We keep being asked for a six-cup stovetop espresso maker that works on induction as well as gas and ceramic, and doesn't pit when it's left wet on the rack. I'd like one in the range, 200,000 a year, at about €9 to make. It should take at least 270 ml of water with the pressure relief above the waterline, 80 ml of grounds, and 250 ml of finished coffee. Empty, keep it under 700 g. The retail carton is 150 x 120 x 210 mm inside. People already buy six-cup spares, so it has to take the common seal ring (57 x 73 mm, 4 mm thick) and 66 mm filter plate.

Reckon on 1.5 bar in normal brewing. It must seal at that when someone with weak hands closes it (say 2 N m), in four turns at most. If the coffee blocks, pressure has to start escaping between 2 and 3 bar, and mustn't pass 3 bar on a 2 kW ring. The handle must take a 20 N lift, and 40 N sideways, because people will twist the pot by it. The lid should open with a thumb at under 10 N, stay open by itself, and stay shut while you pour. Whatever touches water or coffee has to pass food-contact tests.

You know our place: we make pressed-steel cookware. We have no foundry, and the polishing bench is the bottleneck, so don't give them awkward seams to clean up.

## Design

**What the numbers ask for**

Three chambers are stacked: a boiler, a basket with a dip tube, and a jug. The shells must survive 3 bar with the coffee blocked. Inside a seal circle of about 33.5 mm radius, that pushes the jug up with 0.3 x π x 33.5² = 1,060 N; normal brewing gives 530 N. A full pot weighs about 0.95 kg, so the 20 N lift allows for a jerk of about twice its weight.

**Two steels, thin where possible**

Cast aluminium needs a foundry, and a plain aluminium base won't heat on induction. I choose pressed stainless. The boiler and its base are 430, which is magnetic and cheaper than 304. The jug is 304, which draws deeper and resists coffee better.

Mass sets the jug's wall. At 0.6 mm its cone weighs about 124 g. At 1.2 mm the 634 g pot would reach about 758 g and miss the limit.

**A boiler in two pieces**

The boiler is 107 mm wide, which uses most of the carton's 120 mm and catches more heat than a straight pot. In one piece it would have to be swollen or necked in after drawing, and the relief valve's nut would have to be welded in through a 63 mm mouth. I split it at the widest line, 16 mm above the hob. The upper shell is drawn from 0.9 mm sheet and opens downwards; the base is one shallow pressing. The butt seam lies on a plain round band that the polishers can reach while the pot spins.

The base is 1.5 mm thick. As a clamped plate of 37.5 mm radius at 3 bar, it sees 0.75 x 0.3 x (37.5/1.5)² = 141 MPa, against a yield near 260 MPa. At 0.9 mm it would see 391 MPa and fail. Its middle is hollowed by 0.8 mm so that it stands on a ring when pressure pushes it down.

**Closing the joint with a weak hand**

A turned ring would give a neat thread, but adds metal, machining and a weld. I roll a coarse round thread straight into both thin walls: 4 mm pitch, 1.1 mm deep, about 72 mm across. It releases in three turns. A 2 mm pitch over the same length would need six.

The spare ring sits in a socket inside the jug and presses on the boiler's rim. The basket's flange is 0.4 mm thick. If it lay on top of the rim, a 0.5 mm squeeze at the flange would leave only 0.1 mm at the rim. So the flange lies in a recess 0.4 mm deep, and the ring meets both together. The shells stay 1.5 mm apart, so the seal stops the turn, not the metal.

**Basket and filters**

The basket holds about 90 ml and tapers to find the boiler's mouth. Its 12 mm tube ends 3.7 mm above the boiler's floor. The lower filter has 1 mm holes and is trapped by a rolled bead.

The upper filter has to bear a blocked bed. A flat 0.7 mm plate over the ring's 57 mm bore would see 0.75 x 0.3 x (28.5/0.7)² = 373 MPa, well past yield. Dished 6 mm towards the pressure, with a 66 mm radius, it carries 0.3 x 66/(2 x 0.7) = 14 MPa, or about 19 MPa between its holes.

**Getting coffee into the jug**

Coffee climbs a riser and leaves by two 4 mm side holes, 160 mm above the hob. The jug holds about 292 ml below them, so nothing drains back. Riser and dip tube use the same 12 x 0.5 mm stock tube, which saves tooling.

The floor meets the wall in a cove above the socket, leaving no moat to wash. The rim flares and is cut on a slant, high at the lip and low at the hinge.

**Letting pressure out**

The valve is a spring-loaded plunger with a solid silicone cone. The cone centres itself, which a flat disc wouldn't. The spring gives about 0.5 N/mm x 3.9 mm = 1.95 N on 8 mm² of seat, so it opens at 2.4 bar. After 0.8 mm of lift it carries 2.35 N, or 2.9 bar, and the plunger meets its stop. A pip stands out inside the boiler so that a finger can free the valve during washing.

The brass is C260, which has no lead added for machining. It turns less freely, but suits food contact. The body screws in from outside, over a copper ring, into the nut welded inside.

With the joint closed as intended, the valve faces outwards below the lip, half a turn from the handle. Below the handle, it could scald a hand if it blew.

**A handle within the carton**

A straight handle with 80 mm of grip would make the pot about 167 mm wide. I drop the grip beside the jug instead: 133 mm overall, with more than 30 mm for fingers. It is phenolic, which stands the heat of a gas ring better than common thermoplastics.

A folded strip bracket carries both handle and hinge. A 20 x 28 mm foot plate spreads its load over the 0.6 mm wall. With a plate 13 mm wide, I estimate that 40 N sideways would put 250 MPa into the wall at the seam, about the yield of soft 304. The plate is twice as thick as the wall and carries the twist out to its two long edges, where the force falls as they move apart: at 20 mm, 250 x 13/20 = 163 MPa. The handle's root is 23 mm wide, and hides the plate's seam from view and from the polishers.

**A lid that can't jam**

The lid lies on the riser's top and stays 0.7 mm off the flare. A notch behind the lip lets coffee out while it is shut. The lid and its fittings weigh about 35 g, centred 32 mm from the pin; a thumb lever that reaches 11 mm above the pin needs about 1 N. The lid opens 132° and leans back on the handle.

**Making and buying**

At 200,000 a year, press tools pay for the shells, filters and strip pieces. They ask for generous radii, steady tapers, and anneals between deep draws. The basket narrows from 61 mm to a 12 mm nipple, so it needs eight draws. Handle, lever and seals are compression moulded; valve body and plunger are turned from bar. The M3 handle screw, tapping screw, hinge rivet, valve nut and copper ring are bought.

**Order of assembly**

1. Swage and weld the riser into the floor, weld on the socket, add the jug wall, and weld the cove. Roll the wall's lower edge under the socket's foot and weld it.
2. Weld on the foot plate and bracket. Rivet on the finished lid, then screw on the handle. Push in the upper filter and seal ring.
3. Weld the tube to the basket, drop in the lower filter and roll the bead.
4. Assemble the valve, stake its retainer and test its opening pressure.
5. Tack the nut inside the open boiler, weld on the base and polish. Screw in the valve, drop in the basket and screw on the jug.

**Check against the brief**

- Water: met, about 312 ml below the valve's nut (108 ml in the bowl, 204 ml in the cone).
- Grounds and coffee: met, about 90 ml and 292 ml.
- Mass and carton: met, 634 g and 133 x 107 x 186.5 mm.
- Spares: met on size. A flat spare filter plate fits, but by the sum above it would bend if the coffee blocks. The jug's floor needs ribs pressed down to support the plate's middle, which aren't in the model yet.
- Turns: met, three.
- Sealing at 2 N m: to be tested. I estimate only 4 to 6% squeeze, against 12.5% when fully tightened. The ring's pressure on the rim must be worked out; if it's below 1.5 bar, the seat must be narrower.
- Relief: met nominally at 2.4 bar. The worst tolerances could bring it to an estimated 1.7 bar, so every valve is tested and sorted.
- Blocked on 2 kW: to be tested; I estimate 2.8 bar, 0.4 bar above opening, so valves that open above 2.6 bar must be rejected.
- Shell strength: to be tested. The boiler's shoulder is estimated at 130 MPa at 3 bar.
- 20 N lift: to be tested; about 96 MPa estimated in the wall with a 13 mm plate, and less with this one.
- 40 N sideways: to be tested before release, since people will tighten the pot by its handle. I estimate 163 MPa at the plate's seam, against a yield of about 250 MPa for soft 304.
- Lid: met on force and opening. Missed on staying shut: held by weight alone, it swings open past about 85° of tilt, and the narrowing jug empties only past about 96°. It needs a catch, which isn't in the model yet. It has no seal, so pouring and spatter need testing.
- Hobs: gas and ceramic suit it. Induction is to be tested, since the flat standing ring is only 75 mm across and some hobs may not detect it. If so, the base's 16 mm corner must be tightened to widen the ring.
- Wet storage and food contact: to be tested. 430 resists pitting less than 304, above all at welds; if it pits, the boiler needs a better magnetic grade, such as 444.
- Cost: not costed; pieces, tools and welds must be priced against the €9 before release. Rolled threads, 430 in the boiler, one tube size and strip brackets serve it.
- Workshop: met. Nothing is cast, and the only seam polished flush is the round one on the boiler.

design.py (build123d, millimetres) builds the pieces and their assembly, and ends with product, the parts list, where each made piece names the folder of its shop programs. Its other words: bodies: what moves as one, the first standing still; joins: how the copies of a body hold; joints: a tree, each at 0 in the pose drawn; after: joints that move first; holds_by: the pair that keeps a setting, or hand, or load; stops: copies that meet at the end of a range; springs: their two ends; order: each copy with the way it comes from, and how far; show: about six seconds of the product at work; set: formed after fitting; comes_out: pulls right out; yearly: how many are made in a year; spec: the ratings, loads, sizes and flows of such a product; lead: screwed in along its way.

FILE: design.py
"""Six-cup stainless moka pot: boiler, funnel, screw-on collector, hinged lid and safety valve."""
from math import asin, atan2, copysign, cos, degrees, hypot, radians, sin, sqrt, tan

from build123d import *


# Boiler: a thin shell on a thicker base
BULGE_R, BULGE_FILLET, BOILER_TAPER = 53.5, 16, 13
SHOULDER_Z, SHOULDER_FILLET = 58.5, 3
BOILER_T, NECK_R, NECK_FILLET, RIM_Z = 0.9, 35, 3, 80
MOUTH_R, RIM_FILLET = 31.4, 1.8  # the rim turns inward, to a round seat for the gasket and a flat one for the funnel
RECESS_R, RECESS_FILLET = 32.7, 0.8  # the flat seat is sunk, so that the funnel's flange lies flush and the gasket meets both at once
SOLE_T, SOLE_RISE, SOLE_R, STAND_R = 1.5, 0.8, 14, 33  # the base is hollow underneath, and stands on its ring under pressure too
GIRTH_Z, TRIM = BULGE_FILLET, 3  # the two are trimmed and butt welded at the widest line, and the seam is polished flush
TAPER_Z = GIRTH_Z + BULGE_FILLET * tan(radians(BOILER_TAPER / 2))

PITCH, THREAD_DEPTH, TURNS, THREAD_Z = 4, 1.1, 3, 66
FLANK_LAG = -20  # degrees of play that the gasket's push takes up

# Collector; heights from its underside
JOINT_Z = 60
BASE_R, BASE_FILLET = 43.3, 1.6
WAIST_R, WAIST_H, WAIST_FILLET = 32.4, 108, 2
FLARE, FLARE_H, RIM_H, RIM_SLANT = 28, 15, 115, 7.5  # the rim's cut edge is polished round
COLLECTOR_T, SEAM_R = 0.6, 39.8
TAPER = degrees(atan2(BASE_R - WAIST_R, WAIST_H))

# Socket, floor, riser and gasket
SOCKET_T, SOCKET_R, SOCKET_FILLET, SOCKET_FOOT_R = 0.7, 36.3, 1.2, 41.5
FLOOR_T, FLOOR_RISE, CONE_R, COVE_R, COVE_H = 0.8, 5, 29, 2.4, 3.5  # the floor runs out to the wall in a cove
TUBE_D, TUBE_T = 12, 0.5  # stock tube for riser and funnel
RISER_H, RISER_DOME, RISER_FOOT_R, OUTLET_D, OUTLET_H = 82.5, 5, 7.5, 4, 70
GASKET_ID, GASKET_OD, GASKET_T, SQUEEZE = 57, 73, 4, 0.5  # six-cup spare ring, 40 Shore A, tight in the socket
SEAT_Z = RIM_Z + GASKET_T - SQUEEZE
SOCKET_H = SEAT_Z - JOINT_Z
ROOF_H = SOCKET_H + SOCKET_T
FLOOR_H = ROOF_H + FLOOR_RISE
FLOOR_R = BASE_R - (ROOF_H + COVE_H) * tan(radians(TAPER)) - COLLECTOR_T / cos(radians(TAPER))
RISER_Z = JOINT_Z + FLOOR_H + FLOOR_T
TUBE_ID, PORT_D = TUBE_D - 2 * TUBE_T, TUBE_D + 0.2

# Filters and funnel
HOLE_PITCH = 3.6
UPPER_D, UPPER_T, UPPER_HOLE, UPPER_RINGS = 66, SOCKET_T, 0.9, 6  # as wide as a six-cup spare plate; it lies flush in the socket's top
DOME_R, DOME_H = 27.5, 6  # the dome bears a blocked bed at the valve's pressure
LOWER_D, LOWER_T, LOWER_HOLE, LOWER_RINGS = 57.8, 0.5, 1, 7
FUNNEL_T, FLANGE_R, BASKET_R, BASKET_H = 0.4, 32.5, 30.4, 33.5  # the basket tapers, to find the boiler's mouth
LEDGE_FILLET, LEDGE_H, BEAD, NIPPLE_Z, NIPPLE_H = 0.8, 1.1, 1.2, -44, 5
TUBE_L, FUNNEL_L = 29, 74
FUNNEL_Z, GRIP_R, NEST_D = RIM_Z, LOWER_D / 2 + 0.05, UPPER_D + 0.6
DISH_SPHERE = (DOME_R**2 + DOME_H**2) / (2 * DOME_H)

# Bracket and handle; z runs up the wall from the waist, x square to it
PIN_X, PIN_Z, PIN_D, PIN_HOLE, EAR_R, THROAT_X = 4, 6.6, 2, 2.2, 2.6, 5.9  # the pin is a 2 mm rivet
STRIP_T, BEND_R, CHANNEL_W = 1.2, 1.2, 7.4
PLATE_W, PLATE_L, PLATE_Z, PLATE_R, PLATE_CORNER = 20, 28, -15.5, 35, 4.5  # it spreads the handle's load over the thin wall
POST_X, CHEEK_X, CHEEK_SLOPE, WEB_TOP, WEB_FOOT = 7.3, 14.8, 18, -2, -11.5
TAB_Z, TAB_END, RELIEF, COLLAR_H = -16, 4.5, 1.5, 1.1  # tab with a drawn, tapped collar
SCREW_D, SCREW_X, SCREW_HOLE, SCREW_GRIP, HEAD_BORE = 3, 8.5, 3.4, 3, 6.2  # for an ISO 7045 M3 x 8 screw
SEAM_PLAY, DRAIN_W, DRAIN_DEPTH = 0.3, 3, 1
POCKET_PLAY, SIDE_PLAY, POCKET_DRAFT = 0.4, 0.2, 0.6
OUTER_R = BEND_R + STRIP_T
BRACKET_W = CHANNEL_W + 2 * STRIP_T
HEEL_X, WEB_HALF = STRIP_T + OUTER_R, BRACKET_W / 2 - OUTER_R
HANDLE = [  # finger side (x, z), back (x, z), width
    ((-3, -31.5), (-4, 1.7), 23), ((1, -31), (-0.5, 1.8), 23), ((4.5, -30.5), (3, 1.7), 21.6),
    ((6.3, -28), (6.5, 1.4), 19.1), ((9, -25), (10.5, 0.7), 16.9), ((13, -23), (15, -0.7), 15.5),
    ((17, -22.5), (20.5, -3.5), 14.7), ((21.5, -23.5), (26.5, -7.5), 14.2), ((25, -25.5), (32, -13), 13.6),
    ((28.5, -30), (37.3, -22), 13), ((30.6, -37.5), (40, -34.5), 12), ((32.1, -47.5), (40.6, -46.5), 11),
    ((33.4, -57.5), (40.5, -57.5), 10), ((34.6, -67), (40.1, -67), 9), ((35.8, -76), (39.6, -76), 8)]

# Lid, hinge lug and lever; lug and lever share one screw, so many degrees along the lid's crown
LID_R, LID_SPHERE, LID_OPEN = 31.5, 130, 132.5  # the lid is smaller than the throat, so that it can't wedge there
LID_T = 1.2
POUR_X, POUR_R, POUR_FILLET = -39, 14, 2  # pouring notch behind the lip
LEVER_HOLE, PILOT_D, PILOT_DEPTH, PILOT_POINT = 3.2, 2.4, 9, 2  # for a 2.9 x 9.5 tapping screw
LUG_AT, LUG_W, LUG_FOOT, KNEE_X, CURL, CURL_END = 10.4, 7, 7.5, 5.9, 250, 1.3
LEVER_W, LEVER_DRAFT = 10, 0.15
LEVER_BACK = [(-29.8, -2.1), (-26, 0.6), (-21.2, 3.4), (-14.8, 5.9), (-8.4, 7.7), (-3, 9.3), (1.5, 12.1), (5.7, 16)]
LEVER_TAIL, LEVER_HEEL, LEVER_TOE = (8.4, 14.5), (3.4, -4.6), (-30.1, -4.6)
SPHERE_Z = -sqrt((LID_SPHERE - LID_T) ** 2 - LID_R**2)
LID_Z = RISER_Z + RISER_H + TUBE_T - (SPHERE_Z + LID_SPHERE - LID_T)  # shut, its crown lies on the riser's top

# Safety valve; z runs outward from under its head
VALVE_Z, VALVE_AF, HEX_H, HEX_CHAMFER, CROWN_D, CROWN_H, MOUTH_D = 49.5, 10, 3.6, 30, 8.2, 4.4, 6
RETAINER_D, RETAINER_T, RETAINER_Z, RETAINER_AF, STEM_D = 7, 0.8, 3, 4, 2
FLAT_D, FLAT_DEPTH, VALVE_HOLE = 12, 0.5, 8.2
VALVE_D, VALVE_PITCH, SHANK_L, SHANK_CHAMFER = 8, 1, 7.5, 0.65  # M8 x 1
NUT_AF, NUT_H = 13, 4  # ISO 8675 thin nut, welded in, so that the valve is fitted and changed from outside
BORE_D, INLET_D, VALVE_SEAT, SEAT_CHAMFER, VENT_Z = 5.2, 3, -6.5, 0.2, 1
WASHER_ID, WASHER_D, WASHER_T = 8.2, 11.4, 1  # DIN 7603 A 8 x 11.5, soft copper
SEAL_D, SEAL_H, SEAL_SET, SEAL_HOLE = 4, 1.2, 0.1, 1.8  # solid cone of 90 degrees, 60 Shore A
PIP_D, PIP_L = 1.6, 1  # the seal's pip stands out inside the boiler, where a finger lifts the valve at washing
COLLAR_D, COLLAR_T, GUIDE_D, SPIGOT_D, SPIGOT_L, LIFT = 4.4, 1, 3.2, 2, 1.3, 0.8
WIRE, SPRING_D, COILS, SPRING_FREE = 0.4, 4.4, 7, 11  # 2 N on the seat's 8 mm2: it opens at 2.4 bar, and fully under 3
CONE_H = (SEAL_D - PIP_D) / 2
COLLAR_Z = VALVE_SEAT - SEAT_CHAMFER - SEAL_SET + (SEAL_D - INLET_D) / 2 + SEAL_H
SPRING_Z = COLLAR_Z + COLLAR_T
SPRING_L = RETAINER_Z - SPRING_Z
RETAINER_OD, STEM_HOLE = RETAINER_D - 0.1, STEM_D + 0.2
UNSTAKED_H = CROWN_H + (CROWN_H - RETAINER_Z - RETAINER_T) * (RETAINER_D**2 - MOUTH_D**2) / (CROWN_D**2 - RETAINER_D**2)

BOTTOM = (Align.CENTER, Align.CENTER, Align.MIN)
TOP = (Align.CENTER, Align.CENTER, Align.MAX)


def boiler_r(z):
    return BULGE_R - (z - TAPER_Z) * tan(radians(BOILER_TAPER))


def pocket_floor(x):
    return TAB_Z + (x - HEEL_X) * tan(radians(POCKET_DRAFT))


def cheek_top(x):
    return WEB_TOP - 0.5 - (x - POST_X) * tan(radians(CHEEK_SLOPE))


def on_lid(angle):
    return Pos(0, 0, SPHERE_Z) * Rot(0, angle, 0) * Pos(0, 0, LID_SPHERE)


# Places
MOUNT = Pos(WAIST_R, 0, JOINT_Z + WAIST_H) * Rot(0, -TAPER, 0)
HINGE = MOUNT * Pos(PIN_X, 0, PIN_Z)
TAB = Pos(SCREW_X, 0, pocket_floor(SCREW_X)) * Rot(0, -POCKET_DRAFT, 0)  # on the bracket
LID = Pos(0, 0, LID_Z)
LUG = LID * on_lid(LUG_AT)
FLAT = Rot(0, 0, 180) * Pos(boiler_r(VALVE_Z), 0, VALVE_Z) * Rot(0, 90 - BOILER_TAPER, 0) * Pos(0, 0, -FLAT_DEPTH)  # below the lip, away from the hand
VALVE = FLAT * Pos(0, 0, WASHER_T)

# The lug's leg runs from its knee to the top of the pin
REACH = (LUG.inverse() * HINGE).position - Vector(KNEE_X, 0, 0)
LUG_LEG = sqrt(REACH.length**2 - BEND_R**2)
LUG_RISE = degrees(atan2(REACH.Z, REACH.X) + asin(BEND_R / REACH.length))

# Outlines: two coordinates at each end, and a radius too at each corner
BOILER = [(MOUTH_R, RIM_Z), (NECK_R, RIM_Z, RIM_FILLET), (NECK_R, SHOULDER_Z, NECK_FILLET), (boiler_r(SHOULDER_Z), SHOULDER_Z, SHOULDER_FILLET),
          (BULGE_R, TAPER_Z, BULGE_FILLET), (BULGE_R, GIRTH_Z - TRIM)]
SOLE = [(0, SOLE_RISE), (SOLE_R, SOLE_RISE, 60), (STAND_R, 0, 60), (BULGE_R, 0, BULGE_FILLET), (BULGE_R, GIRTH_Z + TRIM)]
COLLECTOR = [(SEAM_R, 0), (BASE_R, 0, BASE_FILLET), (WAIST_R, WAIST_H, WAIST_FILLET), (WAIST_R + FLARE_H * tan(radians(FLARE)), WAIST_H + FLARE_H)]
SOCKET = [(NEST_D / 2, SOCKET_H), (SOCKET_R, SOCKET_H, SOCKET_FILLET), (SOCKET_R, COLLECTOR_T, SOCKET_FILLET + SOCKET_T),
          (SOCKET_FOOT_R, COLLECTOR_T)]
FLOOR = [(0, FLOOR_H), (RISER_FOOT_R + 3, FLOOR_H, 4), (CONE_R, ROOF_H, 4), (FLOOR_R, ROOF_H, COVE_R), (FLOOR_R, ROOF_H + COVE_H)]
RISER = [(0, RISER_H), (TUBE_ID / 2, RISER_H, RISER_DOME), (TUBE_ID / 2, -FLOOR_T - TUBE_T)]
FUNNEL = [(TUBE_D / 2, NIPPLE_Z - NIPPLE_H), (TUBE_D / 2, NIPPLE_Z, 2), (GRIP_R, -BASKET_H, LEDGE_FILLET), (BASKET_R, 0, 1), (FLANGE_R, 0)]
FILTER_BEAD = [(GRIP_R, LEDGE_H - BASKET_H, LEDGE_FILLET), (GRIP_R - BEAD, 2.3 - BASKET_H, 0.9), (GRIP_R + 0.25, 5.5 - BASKET_H, 2)]
CHEEK = [(HEEL_X, WEB_FOOT), (CHEEK_X, WEB_FOOT, 1), (CHEEK_X, cheek_top(CHEEK_X), 1.5), (POST_X, cheek_top(POST_X), 1),
         (THROAT_X, PIN_Z - 3.4, 1), (PIN_X + EAR_R, PIN_Z - 1, 2.5), (PIN_X + EAR_R, PIN_Z + EAR_R, 2.5), (PIN_X - EAR_R, PIN_Z + EAR_R, 2.5),
         (PIN_X - EAR_R, PIN_Z - 1, 2.5), (PIN_X - 1, PIN_Z - 3.4, 1), (HEEL_X + 0.7, WEB_TOP, 0.5), (HEEL_X, WEB_TOP)]
PLUNGER = [(SPIGOT_D, COLLAR_Z - SPIGOT_L, COLLAR_Z), (COLLAR_D, COLLAR_Z, SPRING_Z),
           (GUIDE_D, SPRING_Z, RETAINER_Z - LIFT), (STEM_D, RETAINER_Z - LIFT, CROWN_H)]  # diameter, from, to


def contour(path):
    with BuildLine() as line:
        FilletPolyline([p[:2] for p in path], radius=[p[2] for p in path[1:-1]])
    return line.wire()


def wall(line, t):
    """The upright section of a sheet that lies left of the line, or right of it if t is negative."""
    return Plane.XZ * Face(line.offset_2d(abs(t), side=Side.LEFT if t > 0 else Side.RIGHT))


def roll_thread(shell, r, t, depth, z, lag=0):
    """The shell with the round thread rolled out of its wall, r to r + t (into it if depth is negative); both ends run out."""
    steps = 8
    below, above = shell.split(Plane.XY.offset(z), Keep.BOTTOM), shell.split(Plane.XY.offset(z + TURNS * PITCH), Keep.TOP)
    faces = [*below.faces().sort_by(Axis.Z)[:-1], *above.faces().sort_by(Axis.Z)[1:]]
    for radius in (r, r + t):
        rings = []
        for i in range(TURNS * steps + 1):
            swell = depth / 2 * sin(radians(90 * min(1, i / 4, (TURNS * steps - i) / 4))) ** 2
            centre = Vector(abs(swell), 0, z + PITCH * i / steps).rotate(Axis.Z, 360 * i / steps + lag)
            rings.append(Wire.make_circle(radius + swell, Plane(centre)))
        faces += Shell.make_loft(rings).faces()
    return Solid(Shell(faces))


def perforation(rings):
    """Hole centres on rings of 6, 12, 18 ... round one in the middle."""
    return [(0, 0)] + [(k * HOLE_PITCH * cos(radians(60 * i / k)), k * HOLE_PITCH * sin(radians(60 * i / k)))
                       for k in range(1, rings + 1) for i in range(6 * k)]


def make_boiler(rolled=True):
    with BuildPart() as boiler:
        revolve(wall(contour(BOILER), -BOILER_T), Axis.Z)
        split(bisect_by=Plane.XY.offset(GIRTH_Z))
        if rolled:  # recess stepped down for the funnel, flat coined for the valve
            with Locations((0, 0, RIM_Z - FUNNEL_T)):
                Cone(RECESS_R + BOILER_T / 3, NECK_R - BOILER_T, BOILER_T, align=TOP)
                Cone(RECESS_R, NECK_R - RIM_FILLET, FUNNEL_T, align=BOTTOM, mode=Mode.SUBTRACT)
                Hole(MOUTH_R)
            fillet(boiler.edges().sort_by(Axis.Z)[-1], RECESS_FILLET)
            with Locations(FLAT * Pos(0, 0, -BOILER_T)):
                Cone(NUT_AF / 2, NUT_AF / 2 + 1, FLAT_DEPTH + 0.1, align=BOTTOM)
            with Locations(FLAT):
                Cone(FLAT_D / 2, FLAT_D / 2 + 1, BOILER_T, align=BOTTOM, mode=Mode.SUBTRACT)
        with Locations(FLAT):
            Cylinder(VALVE_HOLE / 2, 4 * BOILER_T, mode=Mode.SUBTRACT)
    return roll_thread(boiler.solid(), NECK_R - BOILER_T, BOILER_T, THREAD_DEPTH, THREAD_Z) if rolled else boiler.part


def make_boiler_base():
    with BuildPart() as base:
        revolve(wall(contour(SOLE), SOLE_T), Axis.Z)
        split(bisect_by=Plane.XY.offset(GIRTH_Z), keep=Keep.BOTTOM)
    return base.part


def make_collector(path=COLLECTOR, rim_h=RIM_H, slant=RIM_SLANT):
    with BuildPart() as collector:
        revolve(wall(contour(path), COLLECTOR_T), Axis.Z)
        split(bisect_by=Plane(Pos(0, 0, rim_h) * Rot(0, slant, 0)), keep=Keep.BOTTOM)
    return collector.part


def make_socket(rolled=True):
    """The hole in its top centres the upper filter."""
    with BuildPart() as socket:
        revolve(wall(contour(SOCKET), SOCKET_T), Axis.Z)
    return roll_thread(socket.solid(), SOCKET_R, SOCKET_T, -THREAD_DEPTH, THREAD_Z - JOINT_Z, FLANK_LAG) if rolled else socket.part


def make_floor():
    with BuildPart() as floor:
        revolve(wall(contour(FLOOR), FLOOR_T), Axis.Z)
        Hole(PORT_D / 2)
    return floor.part


def make_riser():
    """It is swaged into the floor: a bead above the sheet, a flange below."""
    with BuildPart() as riser:
        revolve(wall(contour(RISER), TUBE_T), Axis.Z)
        with BuildSketch(Plane.XZ):
            for z, t in ((TUBE_T, 2 * TUBE_T), (-FLOOR_T - TUBE_T / 2, TUBE_T)):
                with Locations((RISER_FOOT_R, z)):
                    RectangleRounded(RISER_FOOT_R - TUBE_ID / 2, t, 0.4 * t, align=(Align.MAX, Align.CENTER))
        revolve(axis=Axis.Z)
        with Locations(Pos(0, 0, OUTLET_H) * Rot(90, 0, 0)):
            Hole(OUTLET_D / 2)
    return riser.part


def dish(rim_r):
    with BuildLine() as line:
        RadiusArc((0, -DOME_H), (DOME_R, 0), -DISH_SPHERE)
        Line((DOME_R, 0), (rim_r, 0))
        fillet(line.vertices().sort_by(Axis.X)[1], 3)
    return line.wire()


def make_upper_filter():
    with BuildPart() as plate:
        revolve(wall(dish(UPPER_D / 2), -UPPER_T), Axis.Z)
        with Locations(perforation(UPPER_RINGS)):
            Hole(UPPER_HOLE / 2)
    return plate.part


def make_gasket():
    with BuildPart() as gasket:
        Cylinder(GASKET_OD / 2, GASKET_T, align=TOP)
        fillet(gasket.edges().filter_by(GeomType.CIRCLE).sort_by(Axis.Z)[-1], SOCKET_FILLET)
        Hole(GASKET_ID / 2)
    return gasket.part


def make_funnel(bead=FILTER_BEAD):
    """Once the lower filter lies at the top of the cone, the wall is rolled in round it, with a bead above."""
    with BuildPart() as funnel:
        revolve(wall(contour([*FUNNEL[:3], *bead, *FUNNEL[-2:]]), -FUNNEL_T), Axis.Z)
    return funnel.part


def make_funnel_tube(length=TUBE_L):
    with BuildPart() as tube:
        Cylinder(TUBE_D / 2, length, align=BOTTOM)
        Hole(TUBE_ID / 2)
    return tube.part


def make_lower_filter():
    with BuildPart() as plate:
        Cylinder(LOWER_D / 2, LOWER_T)
        with Locations(perforation(LOWER_RINGS)):
            Hole(LOWER_HOLE / 2)
    return plate.part


def wall_pad(width, length, z):
    """A pad that stands one strip's thickness proud of the collector's wall."""
    with BuildPart() as pad:
        with BuildSketch(Plane.YZ):
            with Locations((0, z)):
                RectangleRounded(width, length, PLATE_CORNER)
        extrude(amount=2 * STRIP_T, both=True)
        with Locations((-PLATE_R, 0, z)):
            Cylinder(PLATE_R + STRIP_T, 2 * length, rotation=(0, 0, 180), mode=Mode.INTERSECT)
    return pad.part


def make_foot_plate():
    with BuildPart() as plate:
        add(wall_pad(PLATE_W, PLATE_L, PLATE_Z))
        with Locations((-PLATE_R, 0, PLATE_Z)):
            Hole(PLATE_R, PLATE_L)
    return plate.part


def make_bracket():
    """A channel whose cheeks rise as the hinge's ears; a tab at its foot takes the handle's screw."""
    with BuildPart() as bracket:
        with BuildSketch(Plane.XY.offset(WEB_FOOT)):
            with Locations((STRIP_T + CHEEK_X / 2, 0)):
                RectangleRounded(CHEEK_X, BRACKET_W, OUTER_R)
                RectangleRounded(CHEEK_X - 2 * STRIP_T, CHANNEL_W, BEND_R, mode=Mode.SUBTRACT)
            split(bisect_by=Plane.YZ.offset(HEEL_X), keep=Keep.BOTTOM)
        extrude(amount=WEB_TOP - WEB_FOOT)
        with BuildSketch(Plane.XZ.offset(CHANNEL_W / 2), Plane.XZ.offset(-BRACKET_W / 2)):
            make_face(contour(CHEEK).close().edges())
            with Locations((PIN_X, PIN_Z)):
                Circle(PIN_HOLE / 2, mode=Mode.SUBTRACT)
        extrude(amount=STRIP_T)
        with Locations((STRIP_T, 0, WEB_FOOT)):
            Box(STRIP_T, 2 * WEB_HALF, RELIEF, align=(Align.MIN, Align.CENTER, Align.MAX))
        tab = contour([(STRIP_T, WEB_FOOT - RELIEF), (STRIP_T, pocket_floor(STRIP_T), OUTER_R), (SCREW_X, pocket_floor(SCREW_X))])
        extrude(wall(tab, STRIP_T), BRACKET_W / 2, both=True)
        with BuildSketch(Plane(TAB)):
            RectangleRounded(2 * TAB_END, BRACKET_W, 1)
        extrude(amount=STRIP_T, dir=Plane(TAB).z_dir)
        with Locations(TAB):
            Cylinder((SCREW_D + STRIP_T) / 2, STRIP_T + COLLAR_H, align=BOTTOM)
            Hole(SCREW_D / 2)
    return bracket.part


def handle_body():
    """The solid horn: a round back and a crisper finger side, drafted from its middle plane."""
    rows = list(range(len(HANDLE)))
    finger = Edge.make_spline([(x, 0, z) for (x, z), _, _ in HANDLE], parameters=rows)
    back = Edge.make_spline([(x, width / 2, z) for _, (x, z), width in HANDLE], parameters=rows)
    with BuildPart() as horn:
        for i in range(2 * rows[-1] + 1):
            a, b = (Vector(edge.geom_adaptor().Value(i / 2)) for edge in (finger, back))
            half, across = b.Y, Vector(b.X, 0, b.Z) - a
            depth = across.length
            with BuildSketch(Plane(a, x_dir=across, z_dir=across.cross(Vector(0, 1, 0)))):
                with BuildLine():
                    FilletPolyline((0, 0), (0.04 * half, half), (depth - 0.06 * half, half), (depth, 0),
                                   radius=[1.2 + depth / 50, 1 / (0.9 / half + 1.5 / depth)])
                    mirror(about=Plane.XZ)
                make_face()
        loft()
        fillet(horn.faces().sort_by(Axis.Z)[0].edges(), 1.1)
    return horn.part

def handle_pocket():
    """What the handle leaves free at its root: the collector's wall, the foot plate, and a drafted pocket for the bracket, notched for its ears and drained."""
    with BuildPart() as pocket:
        outside = contour([(0, 0), *COLLECTOR[1:-1], (*COLLECTOR[-1], 0), (0, WAIST_H + FLARE_H)]).close()
        add(MOUNT.inverse() * Pos(0, 0, JOINT_Z) * Solid.revolve(Plane.YZ * Face(outside), 360, Axis.Z))
        for x in (-3, CHEEK_X + POCKET_PLAY):
            width = BRACKET_W + SIDE_PLAY + 2 * (CHEEK_X - x) * tan(radians(POCKET_DRAFT))
            with BuildSketch(Plane.YZ.offset(x)):
                with Locations((0, pocket_floor(x))):
                    Rectangle(width, cheek_top(x) + POCKET_PLAY - pocket_floor(x), align=(Align.CENTER, Align.MIN))
        loft()
        with BuildSketch(Plane.YZ.offset(POST_X + POCKET_PLAY)):
            Rectangle(BRACKET_W + POCKET_PLAY, 2 * PIN_Z)
        extrude(amount=-POST_X - 3, taper=-POCKET_DRAFT)
        add(wall_pad(PLATE_W + 2 * SEAM_PLAY, 2 * (PLATE_L + SEAM_PLAY), PLATE_Z - PLATE_L / 2))
        with Locations((0, 0, TAB_Z + 1)):
            Box(2 * (STRIP_T + DRAIN_DEPTH), DRAIN_W, PLATE_L, align=TOP)
    return pocket.part


def handle_bore(length=20):
    """The screw's hole and counterbore, from under the handle's heel."""
    with BuildPart() as bore:
        with Locations(TAB * Pos(0, 0, -SCREW_GRIP)):
            Cone(HEAD_BORE / 2 + length * tan(radians(1.5)), HEAD_BORE / 2, length, align=TOP)
            Cone(SCREW_HOLE / 2 + 0.1, SCREW_HOLE / 2, SCREW_GRIP + 1, align=BOTTOM)
    return bore.part


def make_handle():
    with BuildPart() as handle:
        add(handle_body())
        add(handle_pocket(), mode=Mode.SUBTRACT)
        add(handle_bore(), mode=Mode.SUBTRACT)
    return handle.part


def crown(r):
    """The lid's underside, from its middle out to r."""
    inside = LID_SPHERE - LID_T
    with BuildLine() as line:
        RadiusArc((0, SPHERE_Z + inside), (r, SPHERE_Z + sqrt(inside**2 - r**2)), inside)
    return line.wire()


def make_lid():
    with BuildPart() as lid:
        Cylinder(LID_R, LID_R)
        with Locations((POUR_X, 0)):
            Hole(POUR_R)
        fillet(lid.edges().filter_by(Axis.Z).sort_by(Axis.X)[:2], POUR_FILLET)
        with Locations(Pos(0, 0, SPHERE_Z) * Rot(0, 90, 180)):
            Sphere(LID_SPHERE, mode=Mode.INTERSECT)
            Sphere(LID_SPHERE - LID_T, mode=Mode.SUBTRACT)
        with Locations(on_lid(LUG_AT)):
            Hole(LEVER_HOLE / 2)
    return lid.part


def make_hinge_lug():
    with BuildLine() as line:
        leg = FilletPolyline((-LUG_FOOT, 0), (KNEE_X, 0), Vector(KNEE_X, 0) + Vector(LUG_LEG, 0).rotate(Axis.Z, LUG_RISE), radius=OUTER_R)
        curl = JernArc(leg @ 1, leg % 1, BEND_R, -CURL)
        PolarLine(curl @ 1, CURL_END, direction=curl % 1)
    with BuildPart() as lug:
        with BuildSketch(Plane.YZ.offset(-LUG_FOOT)):
            Rectangle(LUG_W, STRIP_T, align=(Align.CENTER, Align.MIN))
        sweep(path=Plane.XZ * line.wire())
        Hole(LEVER_HOLE / 2)
    return lug.part


def lever_body():
    with BuildPart() as fin:
        for y, inset in ((0, 0), (LEVER_W / 2, LEVER_DRAFT)):
            back = [(x + inset, z - inset) for x, z in LEVER_BACK]
            under = [(x - copysign(inset, x), z - inset) for x, z in (LEVER_TAIL, LEVER_HEEL, LEVER_TOE)]
            with BuildSketch(Plane.XZ.offset(y)):
                with BuildLine():
                    Spline(back)
                    Polyline(back[-1], *under, back[0])
                make_face()
                fillet(vertices().sort_by(Axis.Y)[2:], 1.2)
        loft()
        fillet(fin.faces().sort_by(Axis.Y)[0].edges().sort_by(Axis.Z)[1:], 0.8)
        mirror(about=Plane.XZ)
    return fin.part


def lever_seat():
    """What the lever leaves free underneath: the lid, the lug's foot that keys it, and the screw's pilot hole."""
    with BuildPart() as seat:
        with Locations((0, 0, -LID_SPHERE)):
            Sphere(LID_SPHERE, rotation=(0, 90, 180))
        with BuildSketch(Plane.XY.offset(STRIP_T)):
            with Locations((-LUG_FOOT - 0.3, 0)):
                Rectangle(2 * LUG_FOOT, LUG_W + 0.3, align=(Align.MIN, Align.CENTER))
        extrude(amount=-4, taper=-1)
        with Locations((0, 0, PILOT_DEPTH - PILOT_POINT)):
            Cylinder(PILOT_D / 2, PILOT_DEPTH, align=TOP)
            Cone(PILOT_D / 2, PILOT_D / 4, PILOT_POINT, align=BOTTOM)
    return seat.part


def make_lever():
    with BuildPart() as lever:
        add(lever_body())
        add(lever_seat(), mode=Mode.SUBTRACT)
    return lever.part


def hexagon(af, height):
    """A hexagon from z = 0 up, chamfered at both ends."""
    r, drop = af / 2, 1.5 * tan(radians(HEX_CHAMFER))
    with BuildPart() as bar:
        with BuildSketch():
            RegularPolygon(r, 6, major_radius=False)
        extrude(amount=height)
        with BuildSketch(Plane.XZ):
            Polygon((0, 0), (r - 0.2, 0), (r + 1.3, drop), (r + 1.3, height - drop), (r - 0.2, height), (0, height), align=None)
        revolve(axis=Axis.Z, mode=Mode.INTERSECT)
    return bar.part


def make_valve_body(staked=True):
    """The crown's lip is staked over the retainer."""
    with BuildPart() as body:
        add(hexagon(VALVE_AF, HEX_H))
        Cylinder(CROWN_D / 2, CROWN_H if staked else UNSTAKED_H, align=BOTTOM)
        Cylinder(VALVE_D / 2, SHANK_L, align=TOP)
        chamfer(body.edges().sort_by(Axis.Z)[0], SHANK_CHAMFER)
        Hole(INLET_D / 2)
        with Locations((0, 0, VALVE_SEAT)):
            Cylinder(BORE_D / 2, RETAINER_Z - VALVE_SEAT, align=BOTTOM, mode=Mode.SUBTRACT)
            Cone(INLET_D / 2, INLET_D / 2 + SEAT_CHAMFER, SEAT_CHAMFER, align=TOP, mode=Mode.SUBTRACT)
        with Locations((0, 0, VENT_Z)):
            Cylinder(MOUTH_D / 2, CROWN_H, align=BOTTOM, mode=Mode.SUBTRACT)
        with Locations((0, 0, RETAINER_Z)):
            Cylinder(RETAINER_D / 2, RETAINER_T if staked else CROWN_H, align=BOTTOM, mode=Mode.SUBTRACT)
    return body.part


def make_valve_washer():
    with BuildPart() as washer:
        Cylinder(WASHER_D / 2, WASHER_T, align=BOTTOM)
        Hole(WASHER_ID / 2)
    return washer.part


def make_plunger():
    with BuildPart() as plunger:
        for d, foot, top in PLUNGER:
            with Locations((0, 0, foot)):
                Cylinder(d / 2, top - foot, align=BOTTOM)
        chamfer(plunger.edges().sort_by(Axis.Z)[-1], 0.2)
        chamfer(plunger.edges().sort_by(Axis.Z)[0], 0.2)
    return plunger.part


def make_valve_spring():
    with BuildPart() as spring:
        Cylinder(SPRING_D / 2, SPRING_L, align=BOTTOM)
        Hole(SPRING_D / 2 - WIRE)
    return spring.part


def make_retainer():
    """Steam leaves past its two flats."""
    with BuildPart() as disc:
        with BuildSketch():
            Circle(RETAINER_OD / 2)
            Rectangle(RETAINER_D, RETAINER_AF, mode=Mode.INTERSECT)
            fillet(vertices(), RETAINER_T / 2)
            Circle(STEM_HOLE / 2, mode=Mode.SUBTRACT)
        extrude(amount=RETAINER_T)
    return disc.part


def make_valve_seal():
    """A cap on the plunger's spigot. Steam meets only its outside, and presses it onto the collar."""
    with BuildPart() as seal:
        Cylinder(SEAL_D / 2, SEAL_H, align=TOP)
        with Locations((0, 0, -SEAL_H)):
            Cone(PIP_D / 2, SEAL_D / 2, CONE_H, align=TOP)
            Cylinder(PIP_D / 2, CONE_H + PIP_L, align=TOP)
        fillet(seal.edges().sort_by(Axis.Z)[0], PIP_D / 4)
        Hole(SEAL_HOLE / 2, SPIGOT_L)
    return seal.part


def make_screw(d, length, head_d, head_h, pointed=False):
    with BuildPart() as screw:
        Cylinder(head_d / 2, head_h, align=BOTTOM)
        fillet(screw.edges().sort_by(Axis.Z)[-1], head_h / 2)
        Cylinder(d / 2, length, align=TOP)
        if pointed:
            chamfer(screw.edges().sort_by(Axis.Z)[0], 0.4 * d, 0.8 * d, reference=screw.faces().sort_by(Axis.Z)[0])
        with BuildSketch(Plane.XY.offset(head_h)):
            Rectangle(d, d / 4)
            Rectangle(d / 4, d)
        extrude(amount=-head_h / 2, mode=Mode.SUBTRACT)
    return screw.part


def make_nut(d, af, height):
    with BuildPart() as nut:
        add(hexagon(af, height))
        Hole(d / 2)
    return nut.part


def make_hinge_pin(head_r=1.75, head_h=1.2):
    with BuildPart() as pin:
        with BuildSketch(Plane.XZ):
            with BuildLine():
                RadiusArc((0, head_h), (head_r, 0), hypot(head_r, 0.7))
                Polyline((head_r, 0), (PIN_D / 2, 0), (PIN_D / 2, -BRACKET_W / 2))
                Line((0, head_h), (0, -BRACKET_W / 2))
                mirror(about=Plane.XZ.offset(BRACKET_W / 2))
            make_face()
        revolve(axis=Axis.Z)
    return pin.part


if __name__ == "__main__":
    flip = Rot(180, 0, 0)
    assembly = Compound(children=[
        Pos() * make_boiler(),  # Boiler-1
        Pos() * make_boiler_base(),  # Boiler base-1
        VALVE * make_valve_body(),  # Valve body-1
        FLAT * make_valve_washer(),  # Valve washer-1
        FLAT * Pos(0, 0, -BOILER_T) * flip * Rot(0, 0, 90) * make_nut(VALVE_D, NUT_AF, NUT_H),  # Valve nut-1
        VALVE * make_plunger(),  # Plunger-1
        VALVE * Pos(0, 0, COLLAR_Z) * make_valve_seal(),  # Valve seal-1
        VALVE * Pos(0, 0, SPRING_Z) * make_valve_spring(),  # Valve spring-1
        VALVE * Pos(0, 0, RETAINER_Z) * make_retainer(),  # Retainer-1
        Pos(0, 0, FUNNEL_Z) * make_funnel(),  # Funnel-1
        Pos(0, 0, FUNNEL_Z - FUNNEL_L) * make_funnel_tube(),  # Funnel tube-1
        Pos(0, 0, FUNNEL_Z - BASKET_H + LEDGE_H / 2) * make_lower_filter(),  # Lower filter-1
        Pos(0, 0, JOINT_Z) * make_collector(),  # Collector-1
        Pos(0, 0, JOINT_Z) * make_socket(),  # Socket-1
        Pos(0, 0, JOINT_Z) * make_floor(),  # Floor-1
        Pos(0, 0, RISER_Z) * make_riser(),  # Riser-1
        Pos(0, 0, SEAT_Z + UPPER_T) * make_upper_filter(),  # Upper filter-1
        Pos(0, 0, SEAT_Z) * make_gasket(),  # Gasket-1
        MOUNT * make_foot_plate(),  # Foot plate-1
        MOUNT * make_bracket(),  # Bracket-1
        MOUNT * make_handle(),  # Handle-1
        MOUNT * TAB * Pos(0, 0, -SCREW_GRIP) * flip * make_screw(SCREW_D, 8, 5.6, 2.4),  # Handle screw-1
        LID * make_lid(),  # Lid-1
        LUG * make_hinge_lug(),  # Hinge lug-1
        HINGE * Rot(90, 0, 0) * Pos(0, 0, BRACKET_W / 2) * make_hinge_pin(),  # Hinge pin-1
        LUG * make_lever(),  # Lever-1
        LUG * Pos(0, 0, -LID_T) * flip * make_screw(2.9, 9.5, 5.5, 2.4, pointed=True),  # Lever screw-1
    ])

STEEL = {"material": "stainless steel 304", "finish": "stainless steel"}
POLISHED = {**STEEL, "finish": "polished stainless steel"}
MAGNETIC = {**POLISHED, "material": "stainless steel 430"}
BRASS = {"material": "brass C260", "finish": "brass"}
PHENOLIC = {"material": "bakelite", "finish": "black plastic"}
SILICONE = {"material": "silicone", "finish": "#e8e4da plastic"}  # natural silicone rubber
UP, DOWN, UNSCREW = [0, 0, 1], [0, 0, -1], 360 * TURNS
OUT, OFF_WALL, OFF_TAB, OFF_LID = Plane(VALVE).z_dir, Plane(MOUNT).x_dir, Plane(MOUNT * TAB).z_dir, Plane(LUG).z_dir

product = {
    "name": "Stainless moka pot, 6 cups",
    "yearly": 200000,
    "pieces": {
        "Boiler": {"folder": "boiler", **MAGNETIC},
        "Boiler base": {"folder": "boiler_base", **MAGNETIC},
        "Collector": {"folder": "collector", **POLISHED, "set": True},  # only the lower edge is formed after fitting
        "Socket": {"folder": "socket", **STEEL},
        "Floor": {"folder": "floor", **STEEL},
        "Riser": {"folder": "riser", **STEEL, "set": True},  # only the foot is formed after fitting
        "Upper filter": {"folder": "upper_filter", **STEEL},
        "Gasket": {"folder": "gasket", **SILICONE},
        "Funnel": {"folder": "funnel", **STEEL, "set": True},
        "Funnel tube": {"folder": "funnel_tube", **STEEL},
        "Lower filter": {"folder": "lower_filter", **STEEL},
        "Foot plate": {"folder": "foot_plate", **STEEL},
        "Bracket": {"folder": "bracket", **POLISHED,
                    "threads": [{"male": False, "d": SCREW_D, "pitch": 0.5, "from": TAB.position, "to": (TAB * Pos(0, 0, STRIP_T + COLLAR_H)).position}]},
        "Handle": {"folder": "handle", **PHENOLIC},
        "Handle screw": {"bought": f"ISO7045 M{SCREW_D}x8", **STEEL},  # with a locking patch on its thread
        "Lid": {"folder": "lid", **POLISHED},
        "Hinge lug": {"folder": "hinge_lug", **POLISHED},
        "Hinge pin": {"bought": f"RIVET {PIN_D}x{BRACKET_W:g}", **STEEL},  # its tail is hollow and flared, so that the shank doesn't swell
        "Lever": {"folder": "lever", **PHENOLIC},
        "Lever screw": {"bought": "TAPPING 2.9x9.5", **STEEL},
        "Valve body": {"folder": "valve_body", **BRASS, "set": True,
                       "threads": [{"male": True, "d": VALVE_D, "pitch": VALVE_PITCH, "from": [0, 0, -SHANK_L], "to": [0, 0, -1.5 * VALVE_PITCH]}]},
        "Valve nut": {"bought": f"thin nut ISO 8675 M{VALVE_D} x {VALVE_PITCH}", **STEEL, "grams": 3,
                      "threads": [{"male": False, "d": VALVE_D, "pitch": VALVE_PITCH, "from": [0, 0, 0], "to": [0, 0, NUT_H]}]},
        "Valve washer": {"bought": "copper sealing ring DIN 7603 A 8 x 11.5 x 1", "material": "copper", "finish": "copper", "grams": 0.45},
        "Plunger": {"folder": "plunger", **BRASS},
        "Valve seal": {"folder": "valve_seal", **SILICONE},
        "Valve spring": {"folder": "valve_spring", **STEEL},
        "Retainer": {"folder": "retainer", **BRASS},
    },
    "bodies": {
        "boiler": ["Boiler-1", "Boiler base-1", "Valve body-1", "Valve washer-1", "Valve nut-1", "Retainer-1"],
        "plunger": ["Plunger-1", "Valve seal-1"],
        "funnel": ["Funnel-1", "Funnel tube-1", "Lower filter-1"],
        "collector": ["Collector-1", "Socket-1", "Floor-1", "Riser-1", "Upper filter-1", "Gasket-1", "Foot plate-1", "Bracket-1",
                      "Handle-1", "Handle screw-1", "Hinge pin-1"],
        "lid": ["Lid-1", "Hinge lug-1", "Lever-1", "Lever screw-1"],
    },
    "joins": [
        ["Valve nut-1", "Boiler-1", "weld"],  # three laser tacks, aimed through the shell's open foot, with the nut on a threaded pin
        ["Boiler base-1", "Boiler-1", "weld"],  # laser butt seam all round, in a ring fixture that holds the two edges in line
        ["Riser-1", "Floor-1", "weld"],  # swaged in, then sealed by a laser seam
        ["Socket-1", "Floor-1", "weld"],  # laser seam through the socket's top flange
        ["Floor-1", "Collector-1", "weld"],  # it stops in the cone; laser seam along the cove's edge, aimed through the throat
        ["Socket-1", "Collector-1", "weld"],  # the edge is rolled under the socket's foot, then sealed by a laser seam
        ["Funnel tube-1", "Funnel-1", "weld"],  # pushed in size on size, then a laser seam round the nipple
        ["Foot plate-1", "Collector-1", "weld"],  # laser seam all round
        ["Bracket-1", "Foot plate-1", "weld"],  # laser seams down both heels of the channel, and across the heel of the tab
        ["Hinge lug-1", "Lid-1", "weld"],  # spot weld in front of the screw
        ["Lower filter-1", "Funnel-1", "crimp"],
        ["Valve seal-1", "Plunger-1", "press"],
        ["Retainer-1", "Valve body-1", "stake"],
    ],
    "joints": [
        {"name": "unscrew", "type": "screw", "on": "boiler", "moves": "collector", "at": [0, 0, THREAD_Z], "axis": UP, "pitch": PITCH,
         "range": [0, UNSCREW], "comes_out": True, "holds_by": ["Gasket-1", "Boiler-1"]},
        {"name": "funnel", "type": "slide", "on": "boiler", "moves": "funnel", "at": [0, 0, RIM_Z], "axis": UP,
         "range": [0, FUNNEL_L], "comes_out": True, "after": {"unscrew": UNSCREW}, "holds_by": "hand"},  # it lies loose, and the collector is set aside first
        {"name": "lid", "type": "hinge", "on": "collector", "moves": "lid", "at": HINGE.position, "axis": [0, 1, 0], "range": [0, LID_OPEN], "holds_by": "hand"},
        {"name": "valve", "type": "slide", "on": "boiler", "moves": "plunger", "at": VALVE.position, "axis": OUT, "range": [0, LIFT], "holds_by": "load"},
    ],
    "stops": [
        {"joint": "unscrew", "at": 0, "between": ["Gasket-1", "Boiler-1"]},
        {"joint": "funnel", "at": 0, "between": ["Funnel-1", "Boiler-1"]},
        {"joint": "lid", "at": 0, "between": ["Lid-1", "Riser-1"]},
        {"joint": "lid", "at": LID_OPEN, "between": ["Lever-1", "Handle-1"]},
        {"joint": "valve", "at": 0, "between": ["Valve seal-1", "Valve body-1"]},
        {"joint": "valve", "at": LIFT, "between": ["Plunger-1", "Retainer-1"]},
    ],
    "springs": [{"copy": "Valve spring-1", "from": ["plunger", VALVE.position + OUT * SPRING_Z], "to": ["boiler", VALVE.position + OUT * RETAINER_Z]}],
    "order": [
        {"group": "jug", "steps": [
            {"put": ["Floor-1"]},
            {"put": ["Riser-1"], "from": UP, "travel": 10},
            {"put": ["Socket-1"], "from": DOWN, "travel": 10},
            {"put": ["Collector-1"], "from": UP, "travel": 120},
            {"put": ["Foot plate-1"], "from": OFF_WALL, "travel": 15},
            {"put": ["Bracket-1"], "from": OFF_WALL, "travel": 15},
            {"group": "cover", "steps": [
                {"put": ["Lid-1"]},
                {"put": ["Hinge lug-1"], "from": UP, "travel": 10},
                {"put": ["Lever-1"], "from": OFF_LID, "travel": 15},
                {"put": ["Lever screw-1"], "from": -OFF_LID, "travel": 15}]},
            {"put": ["@cover"], "from": UP, "travel": 25},
            {"put": ["Hinge pin-1"], "from": [0, -1, 0], "travel": 15},
            {"put": ["Handle-1"], "from": OFF_WALL, "travel": 20},
            {"put": ["Handle screw-1"], "from": -OFF_TAB, "travel": 25},
            {"put": ["Upper filter-1"], "from": DOWN, "travel": 30},
            {"put": ["Gasket-1"], "from": DOWN, "travel": 30}]},
        {"group": "basket", "steps": [
            {"put": ["Funnel-1"]},
            {"put": ["Funnel tube-1"], "from": DOWN, "travel": 10},
            {"put": ["Lower filter-1"], "from": UP, "travel": 40}]},
        {"group": "stem", "steps": [{"put": ["Plunger-1"]}, {"put": ["Valve seal-1"], "from": -OUT, "travel": 5}]},
        {"group": "valve", "steps": [
            {"put": ["Valve body-1"]},
            {"put": ["@stem"], "from": OUT, "travel": 15},
            {"put": ["Valve spring-1"], "from": OUT, "travel": 15},
            {"put": ["Retainer-1"], "from": OUT, "travel": 10},
            {"put": ["Valve washer-1"], "from": -OUT, "travel": 10}]},
        {"put": ["Boiler-1"]},
        {"put": ["Valve nut-1"], "from": -OUT, "travel": 20},
        {"put": ["Boiler base-1"], "from": DOWN, "travel": 20},
        {"put": ["@valve"], "from": OUT, "travel": 15},  # tested for its opening pressure, then screwed in to 2.5 N m
        {"put": ["@basket"], "from": UP, "travel": 80},
        {"put": ["@jug"], "from": UP, "travel": 25, "lead": PITCH, "at": [0, 0, THREAD_Z]},
    ],
    "show": [
        {"move": {"lid": LID_OPEN}, "seconds": 1.2},
        {"move": {"lid": 0}, "seconds": 1},
        {"move": {"valve": LIFT}, "seconds": 0.4},
        {"move": {"valve": 0}, "seconds": 0.4},
        {"move": {"unscrew": UNSCREW}, "seconds": 1.7},
        {"move": {"unscrew": 0}, "seconds": 1.7},
    ],

    "spec": {
        "size": [133, 107, 186],
        "grams": 634,
        "loads": [{"in": "Boiler-1", "bar": 3}, {"in": "Boiler base-1", "bar": 3}, {"on": "Handle-1", "newtons": 20, "way": UP},
                  {"on": "Handle-1", "newtons": 40, "way": [0, 1, 0]}, {"joint": "lid", "newtons": 10}],
        "flows": [
            {"of": "water", "bar": 1.5, "in": [0, 0, FUNNEL_Z - FUNNEL_L + 1], "out": [0, TUBE_ID / 2, RISER_Z + OUTLET_H]},  # brewing
            {"of": "water", "bar": 0, "in": [POUR_X + POUR_R - 3, 0, LID_Z - 3], "out": [POUR_X + POUR_R - 3, 0, LID_Z + 3]},  # pouring with the lid shut
            {"of": "steam", "bar": 3, "in": (VALVE * Pos(0, (PIP_D + INLET_D) / 4, 0.1 - SHANK_L)).position,
             "out": (VALVE * Pos(0, 2.5, RETAINER_Z + RETAINER_T / 2)).position, "open": {"valve": LIFT}, "shut": {"valve": 0}},
        ],
    },
}
